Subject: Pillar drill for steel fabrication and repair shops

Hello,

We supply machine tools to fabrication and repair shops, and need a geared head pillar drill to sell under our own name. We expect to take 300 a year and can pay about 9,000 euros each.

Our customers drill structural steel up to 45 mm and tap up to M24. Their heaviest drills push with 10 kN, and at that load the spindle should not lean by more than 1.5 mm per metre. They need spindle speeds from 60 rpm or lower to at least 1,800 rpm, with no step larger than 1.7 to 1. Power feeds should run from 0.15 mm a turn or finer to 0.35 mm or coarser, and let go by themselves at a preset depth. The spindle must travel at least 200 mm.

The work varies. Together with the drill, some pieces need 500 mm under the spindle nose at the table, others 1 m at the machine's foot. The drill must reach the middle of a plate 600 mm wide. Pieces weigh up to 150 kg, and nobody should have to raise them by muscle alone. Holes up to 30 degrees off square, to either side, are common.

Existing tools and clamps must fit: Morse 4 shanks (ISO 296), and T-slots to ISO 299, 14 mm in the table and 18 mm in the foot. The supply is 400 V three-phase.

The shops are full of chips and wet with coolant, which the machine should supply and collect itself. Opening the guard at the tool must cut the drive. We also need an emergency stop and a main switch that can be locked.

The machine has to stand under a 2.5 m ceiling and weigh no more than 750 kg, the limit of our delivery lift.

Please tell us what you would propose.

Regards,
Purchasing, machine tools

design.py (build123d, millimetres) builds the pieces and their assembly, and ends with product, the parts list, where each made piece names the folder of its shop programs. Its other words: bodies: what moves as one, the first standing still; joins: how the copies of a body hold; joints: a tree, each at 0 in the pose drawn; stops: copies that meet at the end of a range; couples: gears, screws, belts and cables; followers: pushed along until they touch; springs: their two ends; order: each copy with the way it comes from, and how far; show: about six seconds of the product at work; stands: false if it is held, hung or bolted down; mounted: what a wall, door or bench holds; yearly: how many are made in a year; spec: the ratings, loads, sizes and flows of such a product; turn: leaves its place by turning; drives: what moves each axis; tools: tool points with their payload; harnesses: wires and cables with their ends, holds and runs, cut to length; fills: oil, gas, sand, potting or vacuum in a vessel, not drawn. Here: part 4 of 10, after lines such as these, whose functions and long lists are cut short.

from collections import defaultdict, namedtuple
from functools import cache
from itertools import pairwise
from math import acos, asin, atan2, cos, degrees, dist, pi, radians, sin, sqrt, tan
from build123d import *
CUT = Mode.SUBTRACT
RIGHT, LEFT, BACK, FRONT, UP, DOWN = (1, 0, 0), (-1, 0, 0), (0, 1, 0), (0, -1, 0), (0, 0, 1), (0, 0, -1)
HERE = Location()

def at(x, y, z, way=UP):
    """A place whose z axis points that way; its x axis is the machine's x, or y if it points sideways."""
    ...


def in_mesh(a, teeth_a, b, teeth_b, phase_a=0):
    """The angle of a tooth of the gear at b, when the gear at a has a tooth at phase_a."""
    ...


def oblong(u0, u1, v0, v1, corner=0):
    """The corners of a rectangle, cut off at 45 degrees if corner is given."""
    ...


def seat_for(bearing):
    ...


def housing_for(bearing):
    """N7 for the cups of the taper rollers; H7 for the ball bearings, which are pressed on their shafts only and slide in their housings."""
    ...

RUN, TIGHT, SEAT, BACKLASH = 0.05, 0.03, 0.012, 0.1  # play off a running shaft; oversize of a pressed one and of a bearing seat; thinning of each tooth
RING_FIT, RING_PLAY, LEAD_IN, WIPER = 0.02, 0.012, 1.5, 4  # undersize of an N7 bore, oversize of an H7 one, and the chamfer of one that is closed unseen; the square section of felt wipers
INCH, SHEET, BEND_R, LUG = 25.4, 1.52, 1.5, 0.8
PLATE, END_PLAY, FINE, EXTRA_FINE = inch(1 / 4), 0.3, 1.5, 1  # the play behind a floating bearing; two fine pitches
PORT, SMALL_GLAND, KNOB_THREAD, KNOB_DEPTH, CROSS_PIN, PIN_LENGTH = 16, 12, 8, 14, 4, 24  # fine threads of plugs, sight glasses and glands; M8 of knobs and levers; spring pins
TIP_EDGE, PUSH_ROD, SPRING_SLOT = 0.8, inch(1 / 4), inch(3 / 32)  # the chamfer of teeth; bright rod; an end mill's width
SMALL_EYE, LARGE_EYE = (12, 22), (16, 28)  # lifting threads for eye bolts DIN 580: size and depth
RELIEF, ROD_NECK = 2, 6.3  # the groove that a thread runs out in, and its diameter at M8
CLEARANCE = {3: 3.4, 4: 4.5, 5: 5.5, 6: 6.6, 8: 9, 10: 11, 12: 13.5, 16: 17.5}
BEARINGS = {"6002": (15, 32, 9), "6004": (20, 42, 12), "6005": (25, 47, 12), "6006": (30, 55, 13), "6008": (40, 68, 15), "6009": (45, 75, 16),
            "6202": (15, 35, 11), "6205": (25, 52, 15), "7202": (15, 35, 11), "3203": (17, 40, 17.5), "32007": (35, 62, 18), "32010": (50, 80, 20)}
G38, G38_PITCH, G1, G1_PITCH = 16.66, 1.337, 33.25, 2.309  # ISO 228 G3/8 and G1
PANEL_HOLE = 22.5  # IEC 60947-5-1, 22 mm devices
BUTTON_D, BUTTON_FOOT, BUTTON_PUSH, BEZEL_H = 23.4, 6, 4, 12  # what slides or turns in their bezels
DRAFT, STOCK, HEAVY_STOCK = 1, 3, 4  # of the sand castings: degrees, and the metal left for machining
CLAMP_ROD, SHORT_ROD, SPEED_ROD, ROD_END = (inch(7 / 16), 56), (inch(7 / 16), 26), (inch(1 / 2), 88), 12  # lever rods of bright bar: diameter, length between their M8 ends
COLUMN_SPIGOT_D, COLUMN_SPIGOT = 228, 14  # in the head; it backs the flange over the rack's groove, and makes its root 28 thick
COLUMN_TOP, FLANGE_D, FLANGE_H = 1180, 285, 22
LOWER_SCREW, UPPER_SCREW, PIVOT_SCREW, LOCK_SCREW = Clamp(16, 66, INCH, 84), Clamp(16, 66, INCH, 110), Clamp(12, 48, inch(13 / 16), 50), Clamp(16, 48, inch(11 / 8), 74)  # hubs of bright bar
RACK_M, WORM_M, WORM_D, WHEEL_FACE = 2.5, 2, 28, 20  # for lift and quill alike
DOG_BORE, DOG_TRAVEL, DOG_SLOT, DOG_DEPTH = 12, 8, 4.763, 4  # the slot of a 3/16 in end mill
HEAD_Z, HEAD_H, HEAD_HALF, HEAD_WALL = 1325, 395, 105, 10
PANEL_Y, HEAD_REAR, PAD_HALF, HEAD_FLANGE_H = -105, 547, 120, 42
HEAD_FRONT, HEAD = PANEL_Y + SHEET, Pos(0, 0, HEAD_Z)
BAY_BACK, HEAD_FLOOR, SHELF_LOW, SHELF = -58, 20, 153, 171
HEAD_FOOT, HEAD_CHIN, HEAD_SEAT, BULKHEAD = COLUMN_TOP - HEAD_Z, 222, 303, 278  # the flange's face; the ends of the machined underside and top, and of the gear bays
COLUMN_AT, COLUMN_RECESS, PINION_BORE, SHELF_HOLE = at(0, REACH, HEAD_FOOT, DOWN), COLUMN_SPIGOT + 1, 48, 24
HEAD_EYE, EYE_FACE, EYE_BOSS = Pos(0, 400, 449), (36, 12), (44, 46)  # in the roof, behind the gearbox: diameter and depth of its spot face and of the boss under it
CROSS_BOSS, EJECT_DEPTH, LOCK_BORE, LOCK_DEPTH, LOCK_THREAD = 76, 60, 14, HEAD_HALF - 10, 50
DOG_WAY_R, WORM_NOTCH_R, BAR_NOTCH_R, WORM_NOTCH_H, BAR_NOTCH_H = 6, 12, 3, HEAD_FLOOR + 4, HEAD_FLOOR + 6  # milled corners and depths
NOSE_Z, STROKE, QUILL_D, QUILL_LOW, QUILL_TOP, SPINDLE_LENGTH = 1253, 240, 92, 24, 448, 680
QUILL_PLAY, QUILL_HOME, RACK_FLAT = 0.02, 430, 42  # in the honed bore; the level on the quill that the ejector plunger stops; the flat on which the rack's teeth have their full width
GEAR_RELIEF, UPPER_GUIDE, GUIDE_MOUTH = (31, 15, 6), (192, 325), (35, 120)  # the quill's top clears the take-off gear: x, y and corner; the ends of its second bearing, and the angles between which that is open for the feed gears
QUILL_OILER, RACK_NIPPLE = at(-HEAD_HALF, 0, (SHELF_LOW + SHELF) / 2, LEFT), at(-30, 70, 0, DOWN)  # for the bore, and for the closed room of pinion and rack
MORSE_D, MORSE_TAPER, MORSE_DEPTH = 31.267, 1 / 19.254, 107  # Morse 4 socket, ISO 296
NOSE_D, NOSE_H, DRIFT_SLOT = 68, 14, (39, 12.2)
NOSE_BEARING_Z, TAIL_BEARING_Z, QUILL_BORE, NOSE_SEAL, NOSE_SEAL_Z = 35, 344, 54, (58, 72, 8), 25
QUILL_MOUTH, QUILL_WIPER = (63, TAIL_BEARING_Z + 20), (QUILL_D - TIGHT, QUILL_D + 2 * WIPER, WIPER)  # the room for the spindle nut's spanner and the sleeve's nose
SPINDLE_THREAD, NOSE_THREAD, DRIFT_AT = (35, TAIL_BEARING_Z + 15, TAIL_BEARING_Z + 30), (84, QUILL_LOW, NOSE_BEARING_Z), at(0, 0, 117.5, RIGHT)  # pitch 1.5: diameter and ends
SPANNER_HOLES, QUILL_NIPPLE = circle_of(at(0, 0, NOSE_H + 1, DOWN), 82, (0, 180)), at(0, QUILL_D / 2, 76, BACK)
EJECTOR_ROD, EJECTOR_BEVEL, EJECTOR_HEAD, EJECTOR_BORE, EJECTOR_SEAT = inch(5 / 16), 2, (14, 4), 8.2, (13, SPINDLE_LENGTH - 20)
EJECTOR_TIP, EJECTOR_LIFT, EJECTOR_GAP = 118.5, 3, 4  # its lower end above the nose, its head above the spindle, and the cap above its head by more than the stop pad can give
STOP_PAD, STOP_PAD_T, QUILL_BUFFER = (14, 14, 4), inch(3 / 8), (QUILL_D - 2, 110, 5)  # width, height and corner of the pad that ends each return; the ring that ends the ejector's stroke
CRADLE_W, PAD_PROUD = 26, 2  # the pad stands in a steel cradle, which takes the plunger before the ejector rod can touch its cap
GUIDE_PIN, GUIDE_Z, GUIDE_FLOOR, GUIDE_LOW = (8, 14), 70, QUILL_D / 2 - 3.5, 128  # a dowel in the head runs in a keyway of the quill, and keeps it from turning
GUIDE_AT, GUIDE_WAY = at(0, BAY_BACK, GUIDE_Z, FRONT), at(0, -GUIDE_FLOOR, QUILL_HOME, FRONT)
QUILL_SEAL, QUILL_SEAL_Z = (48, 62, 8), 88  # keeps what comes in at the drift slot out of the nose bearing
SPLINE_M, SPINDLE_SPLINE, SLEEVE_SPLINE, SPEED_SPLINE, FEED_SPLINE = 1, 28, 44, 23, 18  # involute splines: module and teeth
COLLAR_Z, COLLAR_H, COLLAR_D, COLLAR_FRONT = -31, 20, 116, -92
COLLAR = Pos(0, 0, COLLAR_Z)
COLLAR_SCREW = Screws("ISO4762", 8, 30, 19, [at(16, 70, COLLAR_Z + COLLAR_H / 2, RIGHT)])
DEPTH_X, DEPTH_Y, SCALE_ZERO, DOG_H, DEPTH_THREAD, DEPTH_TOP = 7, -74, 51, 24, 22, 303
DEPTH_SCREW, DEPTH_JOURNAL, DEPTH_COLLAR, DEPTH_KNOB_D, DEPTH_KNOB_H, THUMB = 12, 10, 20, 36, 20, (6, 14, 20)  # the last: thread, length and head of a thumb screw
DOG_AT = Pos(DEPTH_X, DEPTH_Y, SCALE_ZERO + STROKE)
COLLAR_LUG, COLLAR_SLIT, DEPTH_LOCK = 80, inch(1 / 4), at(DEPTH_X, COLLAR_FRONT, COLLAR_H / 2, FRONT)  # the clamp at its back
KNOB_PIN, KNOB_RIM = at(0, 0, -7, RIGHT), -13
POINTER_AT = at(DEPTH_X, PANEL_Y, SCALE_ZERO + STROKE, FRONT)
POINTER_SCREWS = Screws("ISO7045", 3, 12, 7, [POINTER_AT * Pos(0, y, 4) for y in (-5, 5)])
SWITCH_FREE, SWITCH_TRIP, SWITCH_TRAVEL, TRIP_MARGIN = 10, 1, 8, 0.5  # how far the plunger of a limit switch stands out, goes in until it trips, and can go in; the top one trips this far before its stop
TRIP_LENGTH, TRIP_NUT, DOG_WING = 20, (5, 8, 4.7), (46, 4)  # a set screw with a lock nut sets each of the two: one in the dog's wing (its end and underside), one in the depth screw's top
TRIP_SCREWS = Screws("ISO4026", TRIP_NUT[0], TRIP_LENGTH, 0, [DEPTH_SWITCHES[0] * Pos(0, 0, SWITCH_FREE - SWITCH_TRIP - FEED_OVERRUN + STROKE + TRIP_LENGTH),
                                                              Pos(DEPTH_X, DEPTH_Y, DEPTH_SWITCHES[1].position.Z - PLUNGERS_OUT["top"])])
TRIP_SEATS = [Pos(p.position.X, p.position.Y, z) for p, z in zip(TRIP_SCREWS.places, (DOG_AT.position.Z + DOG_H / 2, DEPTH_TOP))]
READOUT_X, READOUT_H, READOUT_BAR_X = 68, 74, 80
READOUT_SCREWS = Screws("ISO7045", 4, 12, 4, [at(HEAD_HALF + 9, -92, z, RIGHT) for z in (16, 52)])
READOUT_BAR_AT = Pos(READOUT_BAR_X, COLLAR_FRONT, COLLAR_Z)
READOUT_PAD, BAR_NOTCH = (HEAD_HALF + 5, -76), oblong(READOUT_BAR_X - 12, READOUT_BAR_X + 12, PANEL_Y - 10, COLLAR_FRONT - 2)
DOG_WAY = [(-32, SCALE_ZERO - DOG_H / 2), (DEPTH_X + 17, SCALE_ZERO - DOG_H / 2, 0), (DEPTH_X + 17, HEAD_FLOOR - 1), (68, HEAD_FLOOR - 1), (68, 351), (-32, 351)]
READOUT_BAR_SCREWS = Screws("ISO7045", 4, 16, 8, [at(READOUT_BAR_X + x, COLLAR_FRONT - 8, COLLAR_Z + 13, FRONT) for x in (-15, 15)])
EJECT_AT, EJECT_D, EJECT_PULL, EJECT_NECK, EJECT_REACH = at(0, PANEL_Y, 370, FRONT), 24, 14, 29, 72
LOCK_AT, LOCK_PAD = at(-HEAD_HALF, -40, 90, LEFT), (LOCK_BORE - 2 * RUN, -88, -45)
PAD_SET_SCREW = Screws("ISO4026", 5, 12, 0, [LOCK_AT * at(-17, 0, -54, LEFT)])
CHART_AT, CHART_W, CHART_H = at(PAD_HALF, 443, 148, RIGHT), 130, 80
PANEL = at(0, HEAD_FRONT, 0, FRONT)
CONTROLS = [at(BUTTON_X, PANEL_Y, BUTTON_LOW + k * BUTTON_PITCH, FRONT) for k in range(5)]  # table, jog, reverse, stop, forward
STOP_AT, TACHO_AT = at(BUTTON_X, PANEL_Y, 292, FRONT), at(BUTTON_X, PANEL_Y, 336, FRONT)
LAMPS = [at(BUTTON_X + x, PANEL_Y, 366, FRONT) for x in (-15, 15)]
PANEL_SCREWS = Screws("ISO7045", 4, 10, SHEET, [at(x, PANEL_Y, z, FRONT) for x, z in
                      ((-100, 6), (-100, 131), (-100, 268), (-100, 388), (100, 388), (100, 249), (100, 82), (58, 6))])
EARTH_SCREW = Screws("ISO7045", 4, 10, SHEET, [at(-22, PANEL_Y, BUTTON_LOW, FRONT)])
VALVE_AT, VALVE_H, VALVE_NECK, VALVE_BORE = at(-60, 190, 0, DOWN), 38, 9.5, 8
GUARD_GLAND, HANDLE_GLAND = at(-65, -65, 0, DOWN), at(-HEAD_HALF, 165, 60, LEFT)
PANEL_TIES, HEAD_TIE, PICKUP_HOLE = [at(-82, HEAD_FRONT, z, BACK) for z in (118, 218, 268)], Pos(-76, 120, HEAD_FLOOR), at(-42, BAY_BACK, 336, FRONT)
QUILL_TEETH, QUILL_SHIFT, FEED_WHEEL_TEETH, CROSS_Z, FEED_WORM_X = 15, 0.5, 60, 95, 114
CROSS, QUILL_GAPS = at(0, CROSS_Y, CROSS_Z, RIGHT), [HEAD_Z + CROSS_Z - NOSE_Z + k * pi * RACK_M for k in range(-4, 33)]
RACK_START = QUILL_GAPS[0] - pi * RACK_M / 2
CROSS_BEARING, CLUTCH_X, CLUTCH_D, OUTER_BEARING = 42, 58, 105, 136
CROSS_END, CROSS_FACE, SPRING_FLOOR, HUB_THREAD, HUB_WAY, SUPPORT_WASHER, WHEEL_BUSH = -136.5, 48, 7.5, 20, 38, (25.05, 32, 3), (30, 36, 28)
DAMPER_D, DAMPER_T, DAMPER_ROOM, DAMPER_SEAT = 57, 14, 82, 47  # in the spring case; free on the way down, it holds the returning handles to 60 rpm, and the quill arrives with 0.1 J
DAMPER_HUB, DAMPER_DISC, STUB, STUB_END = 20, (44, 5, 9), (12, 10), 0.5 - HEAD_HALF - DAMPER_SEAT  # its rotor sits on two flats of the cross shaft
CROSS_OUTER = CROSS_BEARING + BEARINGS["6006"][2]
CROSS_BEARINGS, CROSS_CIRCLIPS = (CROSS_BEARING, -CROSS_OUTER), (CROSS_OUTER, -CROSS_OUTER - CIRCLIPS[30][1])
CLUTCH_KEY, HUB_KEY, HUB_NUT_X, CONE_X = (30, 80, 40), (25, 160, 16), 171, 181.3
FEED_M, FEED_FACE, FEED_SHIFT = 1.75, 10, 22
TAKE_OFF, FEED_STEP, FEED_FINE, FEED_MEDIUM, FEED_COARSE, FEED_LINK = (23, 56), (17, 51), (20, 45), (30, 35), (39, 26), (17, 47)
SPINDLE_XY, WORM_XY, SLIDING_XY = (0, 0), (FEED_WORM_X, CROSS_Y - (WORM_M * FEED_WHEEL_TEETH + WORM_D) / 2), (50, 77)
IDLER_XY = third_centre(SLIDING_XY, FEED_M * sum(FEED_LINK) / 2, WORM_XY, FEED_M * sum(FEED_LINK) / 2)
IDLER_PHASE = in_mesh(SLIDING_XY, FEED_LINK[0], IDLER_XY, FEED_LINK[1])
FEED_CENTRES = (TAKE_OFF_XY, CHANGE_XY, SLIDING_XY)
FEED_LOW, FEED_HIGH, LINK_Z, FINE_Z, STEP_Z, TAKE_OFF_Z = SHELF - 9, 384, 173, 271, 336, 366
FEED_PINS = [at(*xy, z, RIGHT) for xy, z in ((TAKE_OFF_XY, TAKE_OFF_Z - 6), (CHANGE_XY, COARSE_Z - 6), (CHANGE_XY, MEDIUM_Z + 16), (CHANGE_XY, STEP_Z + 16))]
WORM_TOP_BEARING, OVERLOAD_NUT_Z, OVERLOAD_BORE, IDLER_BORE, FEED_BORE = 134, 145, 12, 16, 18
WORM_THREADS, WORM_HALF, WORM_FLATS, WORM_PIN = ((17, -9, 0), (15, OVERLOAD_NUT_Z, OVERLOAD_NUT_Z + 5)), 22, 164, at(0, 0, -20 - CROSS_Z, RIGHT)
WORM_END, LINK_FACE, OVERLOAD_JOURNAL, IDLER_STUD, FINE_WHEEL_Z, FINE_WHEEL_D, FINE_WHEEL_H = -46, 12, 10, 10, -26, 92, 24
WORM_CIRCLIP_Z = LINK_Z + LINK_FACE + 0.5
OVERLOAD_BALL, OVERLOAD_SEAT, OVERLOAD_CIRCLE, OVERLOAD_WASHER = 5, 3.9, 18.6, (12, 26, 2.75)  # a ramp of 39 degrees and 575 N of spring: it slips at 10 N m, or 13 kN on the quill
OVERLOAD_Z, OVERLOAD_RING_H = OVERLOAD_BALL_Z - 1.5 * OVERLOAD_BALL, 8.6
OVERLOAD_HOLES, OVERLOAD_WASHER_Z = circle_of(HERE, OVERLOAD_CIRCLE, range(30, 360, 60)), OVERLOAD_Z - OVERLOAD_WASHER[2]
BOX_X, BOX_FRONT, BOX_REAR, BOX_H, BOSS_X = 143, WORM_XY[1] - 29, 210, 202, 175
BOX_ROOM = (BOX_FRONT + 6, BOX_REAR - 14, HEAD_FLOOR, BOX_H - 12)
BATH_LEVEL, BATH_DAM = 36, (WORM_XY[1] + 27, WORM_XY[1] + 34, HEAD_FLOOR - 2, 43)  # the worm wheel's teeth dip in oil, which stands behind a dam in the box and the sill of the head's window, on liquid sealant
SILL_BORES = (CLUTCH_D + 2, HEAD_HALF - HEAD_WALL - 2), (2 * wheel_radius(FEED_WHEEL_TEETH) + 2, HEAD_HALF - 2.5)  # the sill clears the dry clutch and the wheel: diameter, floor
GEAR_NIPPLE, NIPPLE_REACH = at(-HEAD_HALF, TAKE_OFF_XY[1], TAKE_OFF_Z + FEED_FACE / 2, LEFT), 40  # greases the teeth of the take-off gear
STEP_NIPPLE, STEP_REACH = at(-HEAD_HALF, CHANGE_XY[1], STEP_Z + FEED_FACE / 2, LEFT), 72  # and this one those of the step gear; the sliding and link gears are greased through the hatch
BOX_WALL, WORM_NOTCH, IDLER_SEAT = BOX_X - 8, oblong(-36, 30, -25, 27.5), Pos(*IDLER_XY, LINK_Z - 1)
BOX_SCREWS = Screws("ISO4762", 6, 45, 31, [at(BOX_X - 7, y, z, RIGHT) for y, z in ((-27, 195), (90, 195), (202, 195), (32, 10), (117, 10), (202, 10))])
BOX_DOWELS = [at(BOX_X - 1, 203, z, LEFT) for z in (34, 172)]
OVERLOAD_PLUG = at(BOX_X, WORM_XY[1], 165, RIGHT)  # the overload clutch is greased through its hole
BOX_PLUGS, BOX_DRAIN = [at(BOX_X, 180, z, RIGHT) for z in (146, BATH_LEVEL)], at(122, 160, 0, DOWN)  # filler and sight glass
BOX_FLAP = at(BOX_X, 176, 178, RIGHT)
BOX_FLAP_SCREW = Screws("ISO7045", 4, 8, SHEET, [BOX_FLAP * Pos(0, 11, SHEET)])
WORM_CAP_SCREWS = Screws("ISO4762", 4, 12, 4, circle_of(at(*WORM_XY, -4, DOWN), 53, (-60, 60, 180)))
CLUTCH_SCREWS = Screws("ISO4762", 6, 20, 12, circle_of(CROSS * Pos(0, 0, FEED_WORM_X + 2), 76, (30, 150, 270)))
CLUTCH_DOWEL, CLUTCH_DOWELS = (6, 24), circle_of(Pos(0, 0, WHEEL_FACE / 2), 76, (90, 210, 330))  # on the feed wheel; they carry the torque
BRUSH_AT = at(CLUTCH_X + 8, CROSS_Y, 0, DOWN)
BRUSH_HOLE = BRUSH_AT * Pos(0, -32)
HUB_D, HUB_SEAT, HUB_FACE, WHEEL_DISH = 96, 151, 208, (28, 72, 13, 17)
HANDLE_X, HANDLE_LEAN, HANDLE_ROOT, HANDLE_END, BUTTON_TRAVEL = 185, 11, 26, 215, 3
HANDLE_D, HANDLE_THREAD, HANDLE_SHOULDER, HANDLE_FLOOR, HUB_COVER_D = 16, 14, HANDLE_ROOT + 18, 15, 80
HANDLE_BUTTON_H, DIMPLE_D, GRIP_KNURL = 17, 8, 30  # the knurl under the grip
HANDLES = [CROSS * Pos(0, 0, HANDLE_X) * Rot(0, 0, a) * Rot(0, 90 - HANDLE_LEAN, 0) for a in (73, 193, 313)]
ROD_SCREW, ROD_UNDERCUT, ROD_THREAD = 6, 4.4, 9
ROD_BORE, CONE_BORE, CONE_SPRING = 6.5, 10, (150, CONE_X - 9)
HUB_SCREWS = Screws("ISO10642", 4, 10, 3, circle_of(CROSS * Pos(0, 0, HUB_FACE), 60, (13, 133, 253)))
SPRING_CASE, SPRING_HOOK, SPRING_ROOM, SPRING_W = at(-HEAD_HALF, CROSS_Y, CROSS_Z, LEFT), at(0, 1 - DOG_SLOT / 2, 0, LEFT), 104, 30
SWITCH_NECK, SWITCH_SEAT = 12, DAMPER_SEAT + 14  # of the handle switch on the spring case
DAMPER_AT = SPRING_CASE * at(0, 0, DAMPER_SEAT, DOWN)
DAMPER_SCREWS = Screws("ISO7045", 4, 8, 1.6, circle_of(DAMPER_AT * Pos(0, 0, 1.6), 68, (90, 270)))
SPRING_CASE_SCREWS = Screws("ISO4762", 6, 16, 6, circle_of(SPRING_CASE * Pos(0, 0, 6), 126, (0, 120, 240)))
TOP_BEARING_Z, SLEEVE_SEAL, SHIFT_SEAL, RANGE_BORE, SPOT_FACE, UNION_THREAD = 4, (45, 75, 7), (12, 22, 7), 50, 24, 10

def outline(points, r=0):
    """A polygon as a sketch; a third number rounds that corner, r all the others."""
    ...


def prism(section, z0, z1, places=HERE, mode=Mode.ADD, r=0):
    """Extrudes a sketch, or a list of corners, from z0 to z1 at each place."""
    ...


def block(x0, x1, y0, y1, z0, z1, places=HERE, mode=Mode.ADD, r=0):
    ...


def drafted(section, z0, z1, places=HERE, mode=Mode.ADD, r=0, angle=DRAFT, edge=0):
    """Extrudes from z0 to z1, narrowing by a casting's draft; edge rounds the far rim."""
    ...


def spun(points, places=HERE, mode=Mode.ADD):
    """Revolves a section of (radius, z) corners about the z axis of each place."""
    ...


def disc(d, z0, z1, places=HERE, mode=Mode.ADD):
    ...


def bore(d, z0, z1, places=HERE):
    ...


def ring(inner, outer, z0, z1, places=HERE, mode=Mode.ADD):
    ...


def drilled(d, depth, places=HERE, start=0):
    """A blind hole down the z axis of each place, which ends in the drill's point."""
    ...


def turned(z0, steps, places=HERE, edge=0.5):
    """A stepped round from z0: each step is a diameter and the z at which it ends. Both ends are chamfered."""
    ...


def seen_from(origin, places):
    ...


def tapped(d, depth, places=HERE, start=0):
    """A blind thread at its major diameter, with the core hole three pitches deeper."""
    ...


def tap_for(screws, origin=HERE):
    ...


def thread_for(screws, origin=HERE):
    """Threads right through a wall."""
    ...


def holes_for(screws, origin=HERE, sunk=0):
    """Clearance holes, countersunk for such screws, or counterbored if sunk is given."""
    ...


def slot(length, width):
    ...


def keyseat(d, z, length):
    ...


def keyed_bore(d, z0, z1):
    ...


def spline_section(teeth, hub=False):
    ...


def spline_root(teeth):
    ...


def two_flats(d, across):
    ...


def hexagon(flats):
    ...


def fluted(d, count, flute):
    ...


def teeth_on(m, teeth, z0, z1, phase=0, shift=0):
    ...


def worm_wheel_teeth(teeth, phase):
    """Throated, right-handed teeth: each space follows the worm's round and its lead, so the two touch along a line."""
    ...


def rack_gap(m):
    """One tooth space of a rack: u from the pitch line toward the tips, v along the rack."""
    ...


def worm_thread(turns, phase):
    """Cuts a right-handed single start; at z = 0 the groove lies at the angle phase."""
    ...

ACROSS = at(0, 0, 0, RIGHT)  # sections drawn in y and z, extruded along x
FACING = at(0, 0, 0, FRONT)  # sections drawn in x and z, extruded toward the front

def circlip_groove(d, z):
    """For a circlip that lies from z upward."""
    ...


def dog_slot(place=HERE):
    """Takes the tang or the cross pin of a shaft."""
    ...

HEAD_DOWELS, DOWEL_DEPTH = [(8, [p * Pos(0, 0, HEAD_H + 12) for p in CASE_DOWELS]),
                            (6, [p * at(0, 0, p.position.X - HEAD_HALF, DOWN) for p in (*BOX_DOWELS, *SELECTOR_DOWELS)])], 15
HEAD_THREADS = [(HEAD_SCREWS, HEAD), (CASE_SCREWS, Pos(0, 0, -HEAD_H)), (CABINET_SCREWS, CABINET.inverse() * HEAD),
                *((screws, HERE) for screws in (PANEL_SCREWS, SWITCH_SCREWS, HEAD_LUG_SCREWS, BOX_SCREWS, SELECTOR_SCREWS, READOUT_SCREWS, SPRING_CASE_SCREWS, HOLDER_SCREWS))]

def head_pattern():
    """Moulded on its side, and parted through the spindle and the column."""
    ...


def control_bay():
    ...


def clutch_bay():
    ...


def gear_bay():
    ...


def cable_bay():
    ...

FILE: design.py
def make_head():
    shafts = [Pos(*xy) for xy in FEED_CENTRES]
    with BuildPart() as part:
        add(head_pattern())
        add([control_bay(), clutch_bay(), gear_bay(), cable_bay()], mode=CUT)
        for y0, y1, z0, z1 in ((-200, HEAD_FRONT, -20, 500), (-200, HEAD_CHIN, -20, 0), (-200, HEAD_SEAT, HEAD_H, 500),
                               (HEAD_REAR, 700, HEAD_FOOT + HEAD_FLANGE_H + 4, 500), (0, 700, -200, HEAD_FOOT)):
            block(-FLANGE_D, FLANGE_D, y0, y1, z0, z1, mode=CUT)
        block(READOUT_PAD[0], PAD_HALF, PANEL_Y, 0, 0, HEAD_H, mode=CUT)
        prism(DOG_WAY, -BAY_BACK, -PANEL_Y, FACING, CUT, r=DOG_WAY_R)
        prism(WORM_NOTCH, 0, WORM_NOTCH_H, Pos(*WORM_XY), CUT, r=WORM_NOTCH_R)
        prism(BAR_NOTCH, 0, BAR_NOTCH_H, mode=CUT, r=BAR_NOTCH_R)
        bore(QUILL_D, 0, UPPER_GUIDE[1] + 5)
        bore(QUILL_WIPER[1], 0, WIPER)
        bore(COLUMN_SPIGOT_D, -COLUMN_RECESS, 0, COLUMN_AT)
        bore(PINION_BORE, -CROSS_BEARING, CROSS_BEARING, CROSS)
        for side in (-1, 1):
            bore(housing_for("6006"), side * CROSS_BEARING, side * HEAD_HALF, CROSS)
        bore(housing_for("6002"), FEED_LOW, SHELF, shafts)
        bore(SHELF_HOLE, SHELF_LOW - 5, FEED_LOW, shafts)
        bore(DEPTH_COLLAR + 0.5, 0, SCALE_ZERO, Pos(DEPTH_X, DEPTH_Y))
        bore(EJECT_D, -EJECT_DEPTH, 0, EJECT_AT)
        bore(GUIDE_PIN[0], -GUIDE_PIN[1], 0, GUIDE_AT)
        drilled(LOCK_BORE, LOCK_DEPTH, LOCK_AT)
        bore(LOCK_SCREW.d, -LOCK_THREAD, 0, LOCK_AT)
        bore(PAD_SET_SCREW.d, -14, 2, PAD_SET_SCREW.places)
        bore(G38, -HEAD_FLOOR, 0, VALVE_AT)
        bore(PORT, -HEAD_FLOOR, 0, BRUSH_AT)
        bore(8, -HEAD_FLOOR, 0, [BRUSH_HOLE, PICKUP_HOLE])
        bore(SMALL_GLAND, -HEAD_FLOOR - 5, 0, [GUARD_GLAND, HANDLE_GLAND])
        bore(UNION_THREAD, -HEAD_WALL, 0, [GEAR_NIPPLE, STEP_NIPPLE])
        bore(UNION_THREAD, -HEAD_WALL - RELIEF, 0, RACK_NIPPLE)
        bore(UNION_THREAD - EXTRA_FINE, -CROSS_Z, 0, RACK_NIPPLE)
        bore(6, -HEAD_HALF, 0, QUILL_OILER)
        for d, floor in SILL_BORES:
            bore(d, floor, HEAD_HALF, CROSS)
        bore(EYE_FACE[0], 0, EYE_FACE[1], HEAD_EYE)
        tapped(*LARGE_EYE, HEAD_EYE)
        for d, places in HEAD_DOWELS:
            bore(d, -DOWEL_DEPTH, 0, places)
        for screws in HEAD_THREADS:
            tap_for(*screws)
    return part.part


def make_chart_plate():
    with BuildPart() as part:
        block(-CHART_W / 2, CHART_W / 2, -CHART_H / 2, CHART_H / 2, 0, SHEET / 2, r=3)
    return part.part


def drift_slot(width):
    prism(slot(DRIFT_SLOT[0], width), -QUILL_D, QUILL_D, DRIFT_AT, CUT)


def pad_section():
    width, height, corner = STOP_PAD
    return [(-width / 2, 0), (-width / 2, -height, corner), (width / 2, -height, corner), (width / 2, 0)]


def plunger_cradle():
    with BuildSketch() as notch:
        with Locations((0, CRADLE_W - PAD_PROUD)):
            add(slot(2 * CRADLE_W, CRADLE_W))
        add(outline([(u, v or CRADLE_W, *corner) for u, v, *corner in pad_section()]))
    return notch.sketch


def gear_relief():
    side, _, corner = GEAR_RELIEF
    return outline(oblong(-QUILL_D / 2 - corner, side, QUILL_HOME, QUILL_TOP + corner + 1), corner)


def make_quill():
    with BuildPart() as part:
        turned(QUILL_LOW, [(QUILL_D - QUILL_PLAY, QUILL_TOP)], edge=1)
        bore(QUILL_BORE, QUILL_LOW, QUILL_TOP)
        bore(*NOSE_THREAD)
        bore(housing_for("32010"), NOSE_BEARING_Z, NOSE_BEARING_Z + BEARINGS["32010"][2])
        bore(70, NOSE_BEARING_Z, NOSE_BEARING_Z + 28)
        bore(QUILL_SEAL[1], NOSE_BEARING_Z, QUILL_SEAL_Z + QUILL_SEAL[2])
        bore(housing_for("32007"), TAIL_BEARING_Z, QUILL_TOP)
        bore(*QUILL_MOUTH, QUILL_TOP)
        block(-QUILL_D / 2, QUILL_D / 2, RACK_FLAT, QUILL_D, RACK_START, QUILL_TOP, mode=CUT)
        prism(rack_gap(RACK_M), -QUILL_D / 2, QUILL_D / 2, [at(0, RACK_FLAT - RACK_M, z, RIGHT) for z in QUILL_GAPS], CUT)
        prism(gear_relief(), -QUILL_D, -GEAR_RELIEF[1], FACING, CUT)
        drift_slot(14)
        bore(6, -QUILL_D / 2, 0, QUILL_NIPPLE)
        prism(slot(2 * (QUILL_HOME - GUIDE_LOW), GUIDE_PIN[0] + RUN), 0, 5, GUIDE_WAY, CUT)
        prism(plunger_cradle(), -GUIDE_FLOOR, 5, GUIDE_WAY, CUT)
    return part.part


def make_stop_pad():
    with BuildPart() as part:
        prism(pad_section(), 0, STOP_PAD_T)
    return part.part


def make_spindle():
    mouth, floor = MORSE_D / 2, (MORSE_D - MORSE_TAPER * MORSE_DEPTH) / 2
    with BuildPart() as part:
        turned(0, [(NOSE_D, NOSE_H), (NOSE_SEAL[0], NOSE_BEARING_Z), (seat_for("32010"), NOSE_BEARING_Z + 22), (QUILL_SEAL[0], 150), (40, TAIL_BEARING_Z - 4),
                   (seat_for("32007"), SPINDLE_THREAD[1]), SPINDLE_THREAD[::2], (spline_root(SPINDLE_SPLINE) - 0.2, SPINDLE_LENGTH)], edge=1)
        prism(spline_section(SPINDLE_SPLINE), SPINDLE_THREAD[2] + 16, SPINDLE_LENGTH - 2)
        spun([(0, 0), (mouth, 0), (floor, MORSE_DEPTH), (0, MORSE_DEPTH)], mode=CUT)  # Morse 4
        drift_slot(DRIFT_SLOT[1])
        bore(EJECTOR_BORE, MORSE_DEPTH, SPINDLE_LENGTH)  # for the ejector rod
        bore(*EJECTOR_SEAT, SPINDLE_LENGTH)
    return part.part


def make_nose_cap():
    with BuildPart() as part:
        turned(NOSE_H + 1, [(QUILL_D + 3, QUILL_LOW), (81.6, QUILL_LOW + RELIEF), (NOSE_THREAD[0], NOSE_BEARING_Z - 0.2)], edge=1)
        bore(NOSE_SEAL[0] + 2, NOSE_H, NOSE_BEARING_Z)
        bore(NOSE_SEAL[1], NOSE_SEAL_Z, NOSE_BEARING_Z)
        drilled(5, 5, SPANNER_HOLES)
    return part.part


def make_ejector_rod():
    """It only rests on its spring: with the quill down, a drift gets under its bevelled end and lifts it out of the slot"""
    with BuildPart() as part:
        disc(EJECTOR_ROD, EJECTOR_TIP - SPINDLE_LENGTH, EJECTOR_LIFT)
        chamfer(part.edges().sort_by(Axis.Z)[0], EJECTOR_BEVEL)
        disc(EJECTOR_HEAD[0], EJECTOR_LIFT, EJECTOR_LIFT + EJECTOR_HEAD[1])
    return part.part


def make_ejector_plunger():
    """Meets the quill's stop pad at the top; pulled out against its spring, it lets the quill rise until the rod knocks the tool out."""
    with BuildPart() as part:
        turned(-EJECT_REACH, [(EJECT_D - RUN, -EJECT_NECK), (11, -SHEET - EJECT_PULL), (KNOB_THREAD, ROD_END)])
    return part.part


def collar_outline():
    with BuildSketch() as plan:
        Circle(COLLAR_D / 2)
        add(outline([(-41, -35), (-20, COLLAR_FRONT, 8), (READOUT_BAR_X + 22, COLLAR_FRONT, 3), (READOUT_BAR_X + 22, -72, 3), (46, -30)]))
        add(outline(oblong(-16, 16, 40, COLLAR_LUG), 3))
        fillet(plan.vertices().filter_by(lambda corner: abs(corner.Y) > 1 and abs(dist((corner.X, corner.Y), (0, 0)) - COLLAR_D / 2) < 0.01), 8.5)
    return plan.sketch


def make_quill_collar():
    with BuildPart() as part:
        prism(collar_outline(), 0, COLLAR_H)
        bore(QUILL_D, 0, COLLAR_H)
        block(-COLLAR_SLIT / 2, COLLAR_SLIT / 2, 0, COLLAR_LUG, 0, COLLAR_H, mode=CUT)
        bore(DEPTH_JOURNAL, 0, COLLAR_H, Pos(DEPTH_X, DEPTH_Y))
        bore(THUMB[0], COLLAR_FRONT - DEPTH_Y, 0, DEPTH_LOCK)
        holes_for(COLLAR_SCREW, COLLAR)
        thread_for(COLLAR_SCREW, COLLAR)
        tap_for(READOUT_BAR_SCREWS, COLLAR)
    return part.part


def make_depth_screw():
    with BuildPart() as part:
        turned(COLLAR_Z - 18, [(DEPTH_JOURNAL - RUN, COLLAR_Z + COLLAR_H), (DEPTH_COLLAR, DEPTH_THREAD - 2 * RELIEF), (9.4, DEPTH_THREAD), (DEPTH_SCREW, DEPTH_TOP)], edge=1)
        bore(CROSS_PIN, -8, 8, COLLAR * KNOB_PIN)
        tapped(TRIP_SCREWS.d, 12, Pos(0, 0, DEPTH_TOP))
    return part.part


def make_depth_knob():
    with BuildPart() as part:
        turned(KNOB_RIM - 1, [(24, -0.1)])
        prism(fluted(DEPTH_KNOB_D, 30, 2.6), -DEPTH_KNOB_H, KNOB_RIM)
        bore(DEPTH_JOURNAL, -DEPTH_KNOB_H, 0)
        bore(CROSS_PIN, -14, 14, KNOB_PIN)
    return part.part


def make_depth_dog():
    with BuildPart() as part:
        front, back, (end, underside) = PANEL_Y + 3 - DEPTH_Y, BAY_BACK - 0.3 - DEPTH_Y, DOG_WING
        prism([(-15, front), (15, front), (15, -6, 6), (end, -6), (end, back), (-15, back)], -DOG_H / 2, DOG_H / 2, r=1)
        block(15, end, front, back, -DOG_H / 2, underside, mode=CUT)
        bore(TRIP_SCREWS.d, -DOG_H, 0, seen_from(DOG_AT, TRIP_SEATS[0]))
        bore(DEPTH_SCREW, -DOG_H, DOG_H)
        tap_for(POINTER_SCREWS, DOG_AT)
    return part.part


def make_depth_pointer():
    with BuildPart() as part:
        prism([(-6, -9), (6, -9), (6, -3), (11, 0), (6, 3), (6, 9), (-6, 9), (-6, 3), (-11, 0), (-6, -3)], 0.5, 4)
        block(-3.2, 3.2, -9, 9, -3, 0.5)
        holes_for(POINTER_SCREWS, POINTER_AT)
    return part.part


def make_lock_pad():
    with BuildPart() as part:
        disc(*LOCK_PAD)
        bore(QUILL_D, 0, SHELF, LOCK_AT.inverse())
        prism(slot(9, 5.1), -12, 0, seen_from(LOCK_AT, PAD_SET_SCREW.places), CUT)
    return part.part


def scale_ticks():
    """Both ends of each tick of the depth scale: millimetres to the left, inches to the right."""
    return [((DEPTH_X + 5 * side, SCALE_ZERO + k * step), (DEPTH_X + (9 if k % long_every else 13) * side, SCALE_ZERO + k * step))
            for side, step, long_every in ((-1, 2.5, 4), (1, INCH / 16, 8)) for k in range(int(STROKE / step) + 1)]


def panel_blank():
    with BuildPart() as part:
        prism([(-HEAD_HALF, 0, 2), (READOUT_X - 0.5, 0, 1), (READOUT_X - 0.5, READOUT_H, 1), (HEAD_HALF, READOUT_H, 1), (HEAD_HALF, HEAD_H - 1, 2), (-HEAD_HALF, HEAD_H - 1, 2)], 0, SHEET)
        block(-3.5, 3.5, -17, STROKE + 17, 0, SHEET, Pos(DEPTH_X, SCALE_ZERO), CUT)
        bore(PANEL_HOLE, -SHEET, 0, seen_from(PANEL, [*CONTROLS, STOP_AT]))
        bore(16.2, -SHEET, 0, seen_from(PANEL, LAMPS))
        bore(9, -SHEET, 0, seen_from(PANEL, EJECT_AT))
        block(-22.6, 22.6, -12.1, 12.1, -SHEET, 0, seen_from(PANEL, TACHO_AT), CUT)
        holes_for(PANEL_SCREWS, PANEL)
        holes_for(EARTH_SCREW, PANEL)
    return part.part


def make_front_panel():
    with BuildPart() as part:
        add(panel_blank())
        with BuildSketch(Plane.XY.offset(SHEET)):
            add([Face.make_rect(abs(x1 - x0), 0.3, Plane(((x0 + x1) / 2, y))) for (x0, y), (x1, _) in scale_ticks()])
        extrude(amount=-0.3, mode=CUT)
    return part.part


# ================================================================ controls and readouts
def make_button_bezel():
    with BuildPart() as part:
        turned(-14, [(22, 0), (29, BEZEL_H)], edge=1)
        bore(BUTTON_D + 0.1, BUTTON_FOOT - BUTTON_PUSH, BEZEL_H)
    return part.part


def make_button_cap():
    with BuildPart() as part:
        turned(BUTTON_FOOT, [(BUTTON_D, BEZEL_H + 1)], edge=0.8)
    return part.part


def make_selector():
    with BuildPart() as part:
        turned(BUTTON_FOOT - BUTTON_PUSH, [(BUTTON_D, 27)], edge=0.8)
        prism([(3, BEZEL_H + 1, 7), (20, BEZEL_H + 1), (20, 28), (4.5, 28)], -15, 15, [Rot(0, 0, a) * FACING for a in (0, 180)], CUT)
    return part.part


def make_stop_button():
    with BuildPart() as part:
        spun([(0, BUTTON_FOOT), (BUTTON_D / 2, BUTTON_FOOT), (BUTTON_D / 2, BEZEL_H + BUTTON_PUSH), (20, 18), (20, 29, 5), (0, 31)])
    return part.part


def make_contact_block(side=30, depth=32):
    with BuildPart() as part:
        block(-side / 2, side / 2, -side / 2, side / 2, -SHEET - depth, -SHEET, r=4)
        bore(22, -16, 0)
    return part.part


def make_pilot_lamp():
    with BuildPart() as part:
        spun([(0, -28), (8, -28), (8, 0), (10, 0), (10, 4), (9, 4), (9, 11, 3), (0, 11)])
    return part.part


def make_tachometer():
    with BuildPart() as part:
        block(-27, 27, -16, 16, 0, 3, r=1.5)
        block(-22.5, 22.5, -12, 12, -24, 0)
        prism([(-23.1, -SHEET), (23.1, -SHEET), (22.5, -8), (-22.5, -8)], -4, 4, FACING)
        block(-19, 19, -9, 7, 2, 3, mode=CUT)
    return part.part


def make_window(width, height):
    with BuildPart() as part:
        block(-width / 2, width / 2, -height / 2, height / 2, 0, 0.6)
    return part.part


def make_readout():
    with BuildPart() as part:
        prism(oblong(READOUT_X, HEAD_HALF + 9, -2, READOUT_H - 1), 0, 18, PANEL, r=2)
        block(HEAD_HALF + 5, HEAD_HALF + 9, HEAD_FRONT, -80, 0, READOUT_H - 3)
        block(READOUT_BAR_X - 11, READOUT_BAR_X + 11, HEAD_FRONT, COLLAR_FRONT - 8.1, 28, READOUT_H - 3)
        block(70, 108, 36, 58, 18, 19, PANEL, r=1.5)  # the window's bezel
        block(72, 106, 38, 56, 17, 19, PANEL, CUT)
        block(70, 93, 2, 23, 17.2, 18, PANEL, CUT)
        block(70.6, 92.4, 2.6, 22.4, 17.2, 18, PANEL)  # the battery's cover, with a ribbed grip
        for k in range(1, 5):
            block(-0.3, 0.3, -k, k, 17.5, 18, PANEL * Pos(72 + 1.3 * k, 12.5), CUT)
        block(-0.4, 0.4, 63, READOUT_H, 17.4, 18, [PANEL * Pos(x, 0) for x in range(71, 110, 3)], CUT)
        prism([(-3, -1), (3, -4), (3, 1), (-3, 4)], 18, 19.5, [PANEL * Pos(100, z) for z in range(11, 33, 7)], r=1)
        disc(5, 18, 19.5, PANEL * Pos(100, 4))
        prism(fluted(11, 20, 1), 0, 9, at(HEAD_HALF + 9, -112, 35, RIGHT))
        bore(3.5, -3, 0, [at(HEAD_HALF + 9, PANEL_Y - 12, z, RIGHT) for z in (4, READOUT_H - 7)])
        holes_for(READOUT_SCREWS)
    return part.part


def make_readout_bar():
    with BuildPart() as part:
        block(-10, 10, -8, -4, 6, STROKE + 112)
        block(-21, 21, -8, 0, 1, COLLAR_H)
        block(-21, 21, -10, -8, 1, 8.5)
        turned(8, [(9, 13)], at(2, 0, 6, FRONT))  # the slotted screw that clamps the bar
        block(-5, 5, -0.6, 0.6, 11.5, 13, at(2, 0, 6, FRONT) * Rot(0, 0, 35), CUT)
        holes_for(READOUT_BAR_SCREWS, READOUT_BAR_AT)
    return part.part


def make_limit_switch():
    with BuildPart() as part:
        block(-16, 16, -14, 14, -25, 0, r=2)
        bore(7.1, -SWITCH_TRAVEL - 4, 0)
        bore(CLEARANCE[4], -14, 14, [at(x, 0, -14, FRONT) for x in (-11, 11)])
    return part.part


def make_handle_switch():
    with BuildPart() as part:
        turned(-7, [(SWITCH_NECK, 0), (26, 26)])
        bore(7.1, -7, 8)
    return part.part


# ================================================================ hand and power feed
def make_cross_shaft():
    seat = seat_for("6006")
    with BuildPart() as part:
        turned(STUB_END, [(STUB[0] - RUN, CROSS_END), (25, -CROSS_OUTER - 5), (seat, -CROSS_BEARING), (33.6, 4 - CROSS_BEARING), (32, CROSS_BEARING - 4),
                           (36, CROSS_BEARING), (seat, CROSS_OUTER + 1),
                           (CLUTCH_KEY[0], FEED_WORM_X - WHEEL_FACE / 2), (WHEEL_BUSH[0] - RUN, OUTER_BEARING - SUPPORT_WASHER[2]), (seat_for("6005"), HUB_SEAT - 2),
                           (HUB_KEY[0], HUB_NUT_X - RELIEF), (18.4, HUB_NUT_X), (HUB_THREAD, HUB_NUT_X + 6.5)])
        teeth_on(RACK_M, QUILL_TEETH, -CROSS_FACE / 2, CROSS_FACE / 2, 180, QUILL_SHIFT)
        for x in CROSS_CIRCLIPS:
            circlip_groove(30, x)
        keyseat(*CLUTCH_KEY)
        keyseat(*HUB_KEY)
        prism(slot(2 * SPRING_W + 4, SPRING_SLOT), SPRING_FLOOR, seat, at(0, 0, CROSS_END, RIGHT), CUT)
        block((STUB[1] - RUN) / 2, STUB[0], -STUB[0], STUB[0], STUB_END, CROSS_END - 1, [HERE, Rot(0, 0, 180)], CUT)
        bore(ROD_BORE, STUB_END, HUB_FACE)
        bore(CONE_BORE, CONE_SPRING[0], HUB_FACE)
    return part.part


def make_clutch_body():
    with BuildPart() as part:
        turned(-1.5, [(40, 0), (CLUTCH_D, 30), (44, 45.8)])
        keyed_bore(30, -2, 46)
    return part.part


def make_clutch_armature():
    with BuildPart() as part:
        ring(44.2, CLUTCH_D, 30.4, 46)
        bore(6, -23, -12, seen_from(CROSS * Pos(0, 0, CLUTCH_X), CLUTCH_SCREWS.places))
        bore(CLUTCH_DOWEL[0], -WHEEL_FACE - 11, 0, seen_from(Pos(0, 0, CLUTCH_X - FEED_WORM_X), CLUTCH_DOWELS))
    return part.part


def make_clutch_brush():
    with BuildPart() as part:
        turned(CLUTCH_D / 2 - CROSS_Z + RUN, [(6, -30), (16, 0), (4, 14)])
        prism(hexagon(19), 0, 5)
        prism(hexagon(7), 5 + LUG, 9)
    return part.part


def make_feed_wheel():
    with BuildPart() as part:
        worm_wheel_teeth(FEED_WHEEL_TEETH, 180)
        disc(50, WHEEL_FACE / 2, OUTER_BEARING - SUPPORT_WASHER[2] - FEED_WORM_X - 0.2)
        bore(WHEEL_BUSH[1], -WHEEL_FACE, WHEEL_FACE)
        bore(CLUTCH_DOWEL[0], -WHEEL_FACE, 0, CLUTCH_DOWELS)
        holes_for(CLUTCH_SCREWS, CROSS * Pos(0, 0, FEED_WORM_X), sunk=8)
    return part.part


def make_feed_worm():
    steps = [(DOG_BORE - RUN, WORM_THREADS[0][1]), WORM_THREADS[0][::2], (15.4, RELIEF), (seat_for("3203"), BEARINGS["3203"][2]), (22, CROSS_Z - WORM_HALF),
             (WORM_D + 2 * WORM_M, CROSS_Z + WORM_HALF), (20, WORM_TOP_BEARING), (seat_for("6202"), OVERLOAD_NUT_Z - RELIEF), (13.4, OVERLOAD_NUT_Z), WORM_THREADS[1][::2],
             (12 - RUN, LINK_Z + 0.4), (OVERLOAD_JOURNAL - RUN, WORM_CIRCLIP_Z + 3)]
    with BuildPart() as part:
        turned(WORM_END - CROSS_Z, [(d, z - CROSS_Z) for d, z in steps])
        worm_thread(4, 90)
        block(OVERLOAD_JOURNAL / 2, 7, -6, 6, WORM_FLATS - CROSS_Z, LINK_Z + 1 - CROSS_Z, [HERE, Rot(0, 0, 180)], CUT)
        circlip_groove(OVERLOAD_JOURNAL, WORM_CIRCLIP_Z - CROSS_Z)
        bore(CROSS_PIN, -10, 10, WORM_PIN)
        tapped(END_SCREWS.d, 12, at(0, 0, WORM_END - CROSS_Z, DOWN))
    return part.part


def make_overload_ring():
    """Drives the worm by its flats and need not slide on them: two balls in each hole pass the spring's force from the washer to the gear"""
    with BuildPart() as part:
        turned(0, [(30, OVERLOAD_RING_H)])
        prism(two_flats(12, OVERLOAD_JOURNAL + 2 * RUN), 0, OVERLOAD_RING_H, mode=CUT)
        bore(OVERLOAD_BALL + 0.1, 0, OVERLOAD_RING_H, OVERLOAD_HOLES)
    return part.part

def make_overload_gear():
    with BuildPart() as part:
        teeth_on(FEED_M, FEED_LINK[0], 0.5, LINK_FACE + 0.5, in_mesh(IDLER_XY, FEED_LINK[1], WORM_XY, FEED_LINK[0], IDLER_PHASE))
        bore(OVERLOAD_BORE, 0, LINK_FACE + 1)
        bore(OVERLOAD_SEAT, 0, 3, OVERLOAD_HOLES)
    return part.part


def make_feed_idler():
    with BuildPart() as part:
        teeth_on(FEED_M, FEED_LINK[1], 0, LINK_FACE - 1, IDLER_PHASE)
        bore(IDLER_BORE, 0, LINK_FACE)
    return part.part


def make_shoulder_screw():
    with BuildPart() as part:
        turned(-13, [(10, 0), (12 - RUN, 12.2), (18, 17)])
        prism(hexagon(6), 13, 17, mode=CUT)
    return part.part


def box_pattern():
    """Parted at the inside of its face, so that it needs no core."""
    joint = HEAD_HALF - STOCK
    with BuildPart() as part:
        drafted(oblong(BOX_FRONT, BOX_REAR, -STOCK, BOX_H), BOX_WALL, joint, ACROSS, r=3)
        drafted(oblong(BOX_FRONT, BOX_REAR, -STOCK, BOX_H), BOX_WALL, BOX_X, ACROSS, r=3, edge=2)
        drafted(oblong(*BOX_ROOM), joint, BOX_WALL, ACROSS, CUT, r=8, angle=1.5 * DRAFT, edge=3)
        drafted(oblong(*BATH_DAM), BOX_WALL, joint, ACROSS, r=1.5)
        spun([(0, BOX_X - 1), (68, BOX_X - 1), (68, BOX_X), (59, BOX_X, 6), (HUB_D / 2 + 0.5, BOSS_X + STOCK), (0, BOSS_X + STOCK)], CROSS)
        spun([(0, OUTER_BEARING - 3), (30, OUTER_BEARING - 3), (33, BOX_WALL + 1), (0, BOX_WALL + 1)], CROSS)
        for (x, y), front, back, beyond, low, high in ((WORM_XY, 28, 28, 33, -STOCK, HEAD_FLOOR + 2), (WORM_XY, 26, 22.5, 23, WORM_TOP_BEARING - 1, WORM_TOP_BEARING + 11),
                                                       (IDLER_XY, 12.5, 12.5, 11, LINK_Z - 14, LINK_Z + 1.5)):  # lugs for the worm and the idler
            with BuildPart() as lug:
                drafted(oblong(y - front, y + back, low, high), BOX_WALL, x - beyond, ACROSS)
                fillet(lug.edges().group_by(Axis.X)[0].filter_by(Axis.Z), back / 2)
    return part.part


def box_lugs():
    """The room round the lugs, which the cutter leaves when it mills the joint."""
    y = WORM_XY[1]
    return outline([(y - 21.8, -10), (y + 26, -10), (y + 26, 60, 9), (60, 60), (60, LINK_Z + 5), (y - 21.8, LINK_Z + 5)])


def make_feed_box():
    worm = Pos(*WORM_XY)
    with BuildPart() as part:
        add(box_pattern())
        block(0, BOSS_X, BOX_FRONT, BOX_REAR, 0, BOX_H, mode=Mode.INTERSECT)
        with BuildPart(mode=CUT):
            block(0, HEAD_HALF, BOX_FRONT, BOX_REAR, 0, BOX_H)
            prism(box_lugs(), 0, HEAD_HALF, ACROSS, CUT)
        block(-20, BOX_WALL - 2 - IDLER_XY[0], -20, 20, 0, STOCK, IDLER_SEAT, CUT)
        bore(HUB_WAY, OUTER_BEARING - 3, BOSS_X, CROSS)
        bore(housing_for("6005"), OUTER_BEARING, BOSS_X, CROSS)
        bore(housing_for("3203"), 0, BEARINGS["3203"][2], worm)
        bore(housing_for("6202"), 0, WORM_TOP_BEARING + 12, worm)
        bore(IDLER_STUD, -15, 0, IDLER_SEAT)
        bore(PORT, -14, 0, BOX_PLUGS)
        bore(10, -9, 0, BOX_FLAP)
        bore(UNION_THREAD, -9, 0, OVERLOAD_PLUG)
        bore(UNION_THREAD, -HEAD_FLOOR - 2, 0, BOX_DRAIN)
        bore(6, -1, 40, BOX_DOWELS)
        holes_for(BOX_SCREWS, sunk=7)
        thread_for(BOX_FLAP_SCREW)
        tap_for(WORM_CAP_SCREWS)
    return part.part


def make_grease_nipple(reach):
    with BuildPart() as part:
        turned(-reach, [(8, -HEAD_WALL), (UNION_THREAD, 0), (4.5, 8), (6.5, 11)], edge=1)
        prism(hexagon(13), 0, 5)
        bore(2.5, -reach, 11)
    return part.part


def make_socket_plug():
    with BuildPart() as part:
        turned(-8, [(UNION_THREAD, 0)])
        prism(hexagon(5), -4, 0, mode=CUT)
    return part.part


def make_grease_flap():
    with BuildPart() as part:
        disc(32, 0, SHEET)
        holes_for(BOX_FLAP_SCREW, BOX_FLAP)
    return part.part


def make_worm_cap():
    with BuildPart() as part:
        spun([(16, 0), (31, 0), (31, 4), (22, 4), (22, 18), (16, 24), (14.5, 24), (14.5, 10), (16, 10)])
        holes_for(WORM_CAP_SCREWS, at(*WORM_XY, 0, DOWN))
    return part.part


def make_fine_feed_wheel():
    with BuildPart() as part:
        prism(fluted(FINE_WHEEL_D, 18, 9), WHEEL_DISH[2], FINE_WHEEL_H)
        ring(*WHEEL_DISH, mode=CUT)
        turned(0, [(WHEEL_DISH[0], 18)])
        bore(DOG_BORE, 0, FINE_WHEEL_H)
        bore(20, FINE_WHEEL_Z - WORM_END, FINE_WHEEL_H)
        dog_slot()
    return part.part


def make_feed_hub():
    with BuildPart() as part:
        turned(HUB_SEAT, [(44, BOSS_X + 0.5), (HUB_D, HUB_FACE)], edge=1.5)
        keyed_bore(HUB_KEY[0], HUB_SEAT, HUB_FACE)
        bore(40, HUB_NUT_X, HUB_FACE)
        bore(HUB_COVER_D + 0.2, HUB_FACE - HUB_SCREWS.grip, HUB_FACE)
        sockets = seen_from(CROSS, HANDLES)
        bore(HANDLE_THREAD - FINE, HANDLE_FLOOR, HUB_D, sockets)
        bore(HANDLE_THREAD, HANDLE_ROOT - 2 * FINE, HUB_D, sockets)
        bore(HANDLE_D + 0.5, HANDLE_SHOULDER, HUB_D, sockets)
        tap_for(HUB_SCREWS, CROSS)
    return part.part


def make_hub_cover():
    with BuildPart() as part:
        turned(-HUB_SCREWS.grip, [(HUB_COVER_D, 0)])
        holes_for(HUB_SCREWS, CROSS * Pos(0, 0, HUB_FACE))
    return part.part


def make_feed_handle():
    with BuildPart() as part:
        turned(HANDLE_ROOT, [(HANDLE_THREAD, HANDLE_SHOULDER), (HANDLE_D, HANDLE_END)], edge=1)
        bore(ROD_BORE, 0, HANDLE_END)
    return part.part


def make_handle_grip():
    with BuildPart() as part:
        spun([(7.95, -64), (11, -64), (15.5, -30, 80), (15.5, 7, 2), (10.3, 7), (10.3, 0), (7.95, 0)])
    return part.part


def make_threaded_rod(low, high, ends=2):
    """Bright rod with M6 on its top end, or on both"""
    with BuildPart() as part:
        foot = [(ROD_SCREW, low + ROD_THREAD - RELIEF), (ROD_UNDERCUT, low + ROD_THREAD)] if ends == 2 else []
        turned(low, [*foot, (PUSH_ROD, high - ROD_THREAD), (ROD_UNDERCUT, high - ROD_THREAD + RELIEF), (ROD_SCREW, high)])
    return part.part


def make_push_rod_tip():
    with BuildPart() as part:
        spun([(0, 7.85), (4.5, 7.85, 4.4), (4.5, HANDLE_ROOT), (0, HANDLE_ROOT)])
        tapped(ROD_SCREW, ROD_THREAD, Pos(0, 0, HANDLE_ROOT))
    return part.part


def make_handle_button():
    with BuildPart() as part:
        spun([(0, 0), (10, 0), (10, HANDLE_BUTTON_H, 3), (DIMPLE_D / 2, HANDLE_BUTTON_H), (0, HANDLE_BUTTON_H - 0.3 * DIMPLE_D)])
        tapped(ROD_SCREW, ROD_THREAD, at(0, 0, 0, DOWN))
    return part.part


def make_switch_cone():
    """Any of the three push rods wedges it toward the handle switch"""
    with BuildPart() as part:
        spun([(0, -9), (4.5, -9), (4.5, 0), (11, 0), (11, 0.7), (2, 9.7), (0, 9.7)], Pos(0, 0, CONE_X))
        tapped(ROD_SCREW, ROD_THREAD, at(0, 0, CONE_X - 9, DOWN))
    return part.part


def make_spring_case():
    with BuildPart() as part:
        turned(0, [(140, 6), (SPRING_ROOM + 10, DAMPER_SEAT + 7), (28, SWITCH_SEAT)], edge=1)
        bore(SPRING_ROOM, 0, SPRING_W + 2)
        bore(DAMPER_ROOM, 0, DAMPER_SEAT)
        bore(SWITCH_NECK, 0, SWITCH_SEAT)
        prism(slot(2 * SPRING_W + 8, DOG_SLOT), 50, 71, SPRING_HOOK, CUT)
        holes_for(SPRING_CASE_SCREWS, SPRING_CASE)
        thread_for(DAMPER_SCREWS, SPRING_CASE)
    return part.part


def make_return_damper():
    d, low, high = DAMPER_DISC
    with BuildPart() as part:
        turned(0, [(DAMPER_D, DAMPER_T)])
        prism(slot(DAMPER_ROOM - 3, 12), 0, DAMPER_SCREWS.grip)
        bore(DAMPER_HUB + 2 * RUN, 0, DAMPER_T)
        bore(d + 2 * RUN, low - RUN, high + RUN)
        holes_for(DAMPER_SCREWS, DAMPER_AT)
    return part.part


def make_damper_rotor():
    with BuildPart() as part:
        disc(DAMPER_HUB, 1, DAMPER_T)
        disc(*DAMPER_DISC)
        prism(two_flats(*STUB), 0, DAMPER_T, mode=CUT)
    return part.part


def make_return_spring():
    first, step, halves, strip = 12.6, 2, 19, 1
    with BuildPart() as part:
        with BuildSketch() as spiral:
            with BuildLine():
                for face in (0, strip):
                    for k in range(halves):
                        CenterArc((k % 2 * step, 0), first + face + k * step, k % 2 * 180, 180)
                last = first + (halves - 1) * step
                Line((first, 0), (first + strip, 0))
                Line((-last, 0), (-last - strip, 0))
            make_face()
        extrude(spiral.sketch, SPRING_W, dir=UP)
        block(8, first + strip, -strip / 2, strip / 2, 0, SPRING_W)
        block(-57, -last, 1 - strip, 1, 0, SPRING_W)
    return part.part


def feed_shaft(xy, steps):
    """A shaft between two 6002 bearings, with the holes for its gears' pins; z as in the head."""
    turned(FEED_LOW, [(seat_for("6002"), SHELF), *steps, (seat_for("6002"), FEED_HIGH + BEARINGS["6002"][2])])
    pins = [p for p in seen_from(Pos(*xy), FEED_PINS) if dist((p.position.X, p.position.Y), (0, 0)) < 1]
    if pins:
        bore(CROSS_PIN, -12, 12, pins)
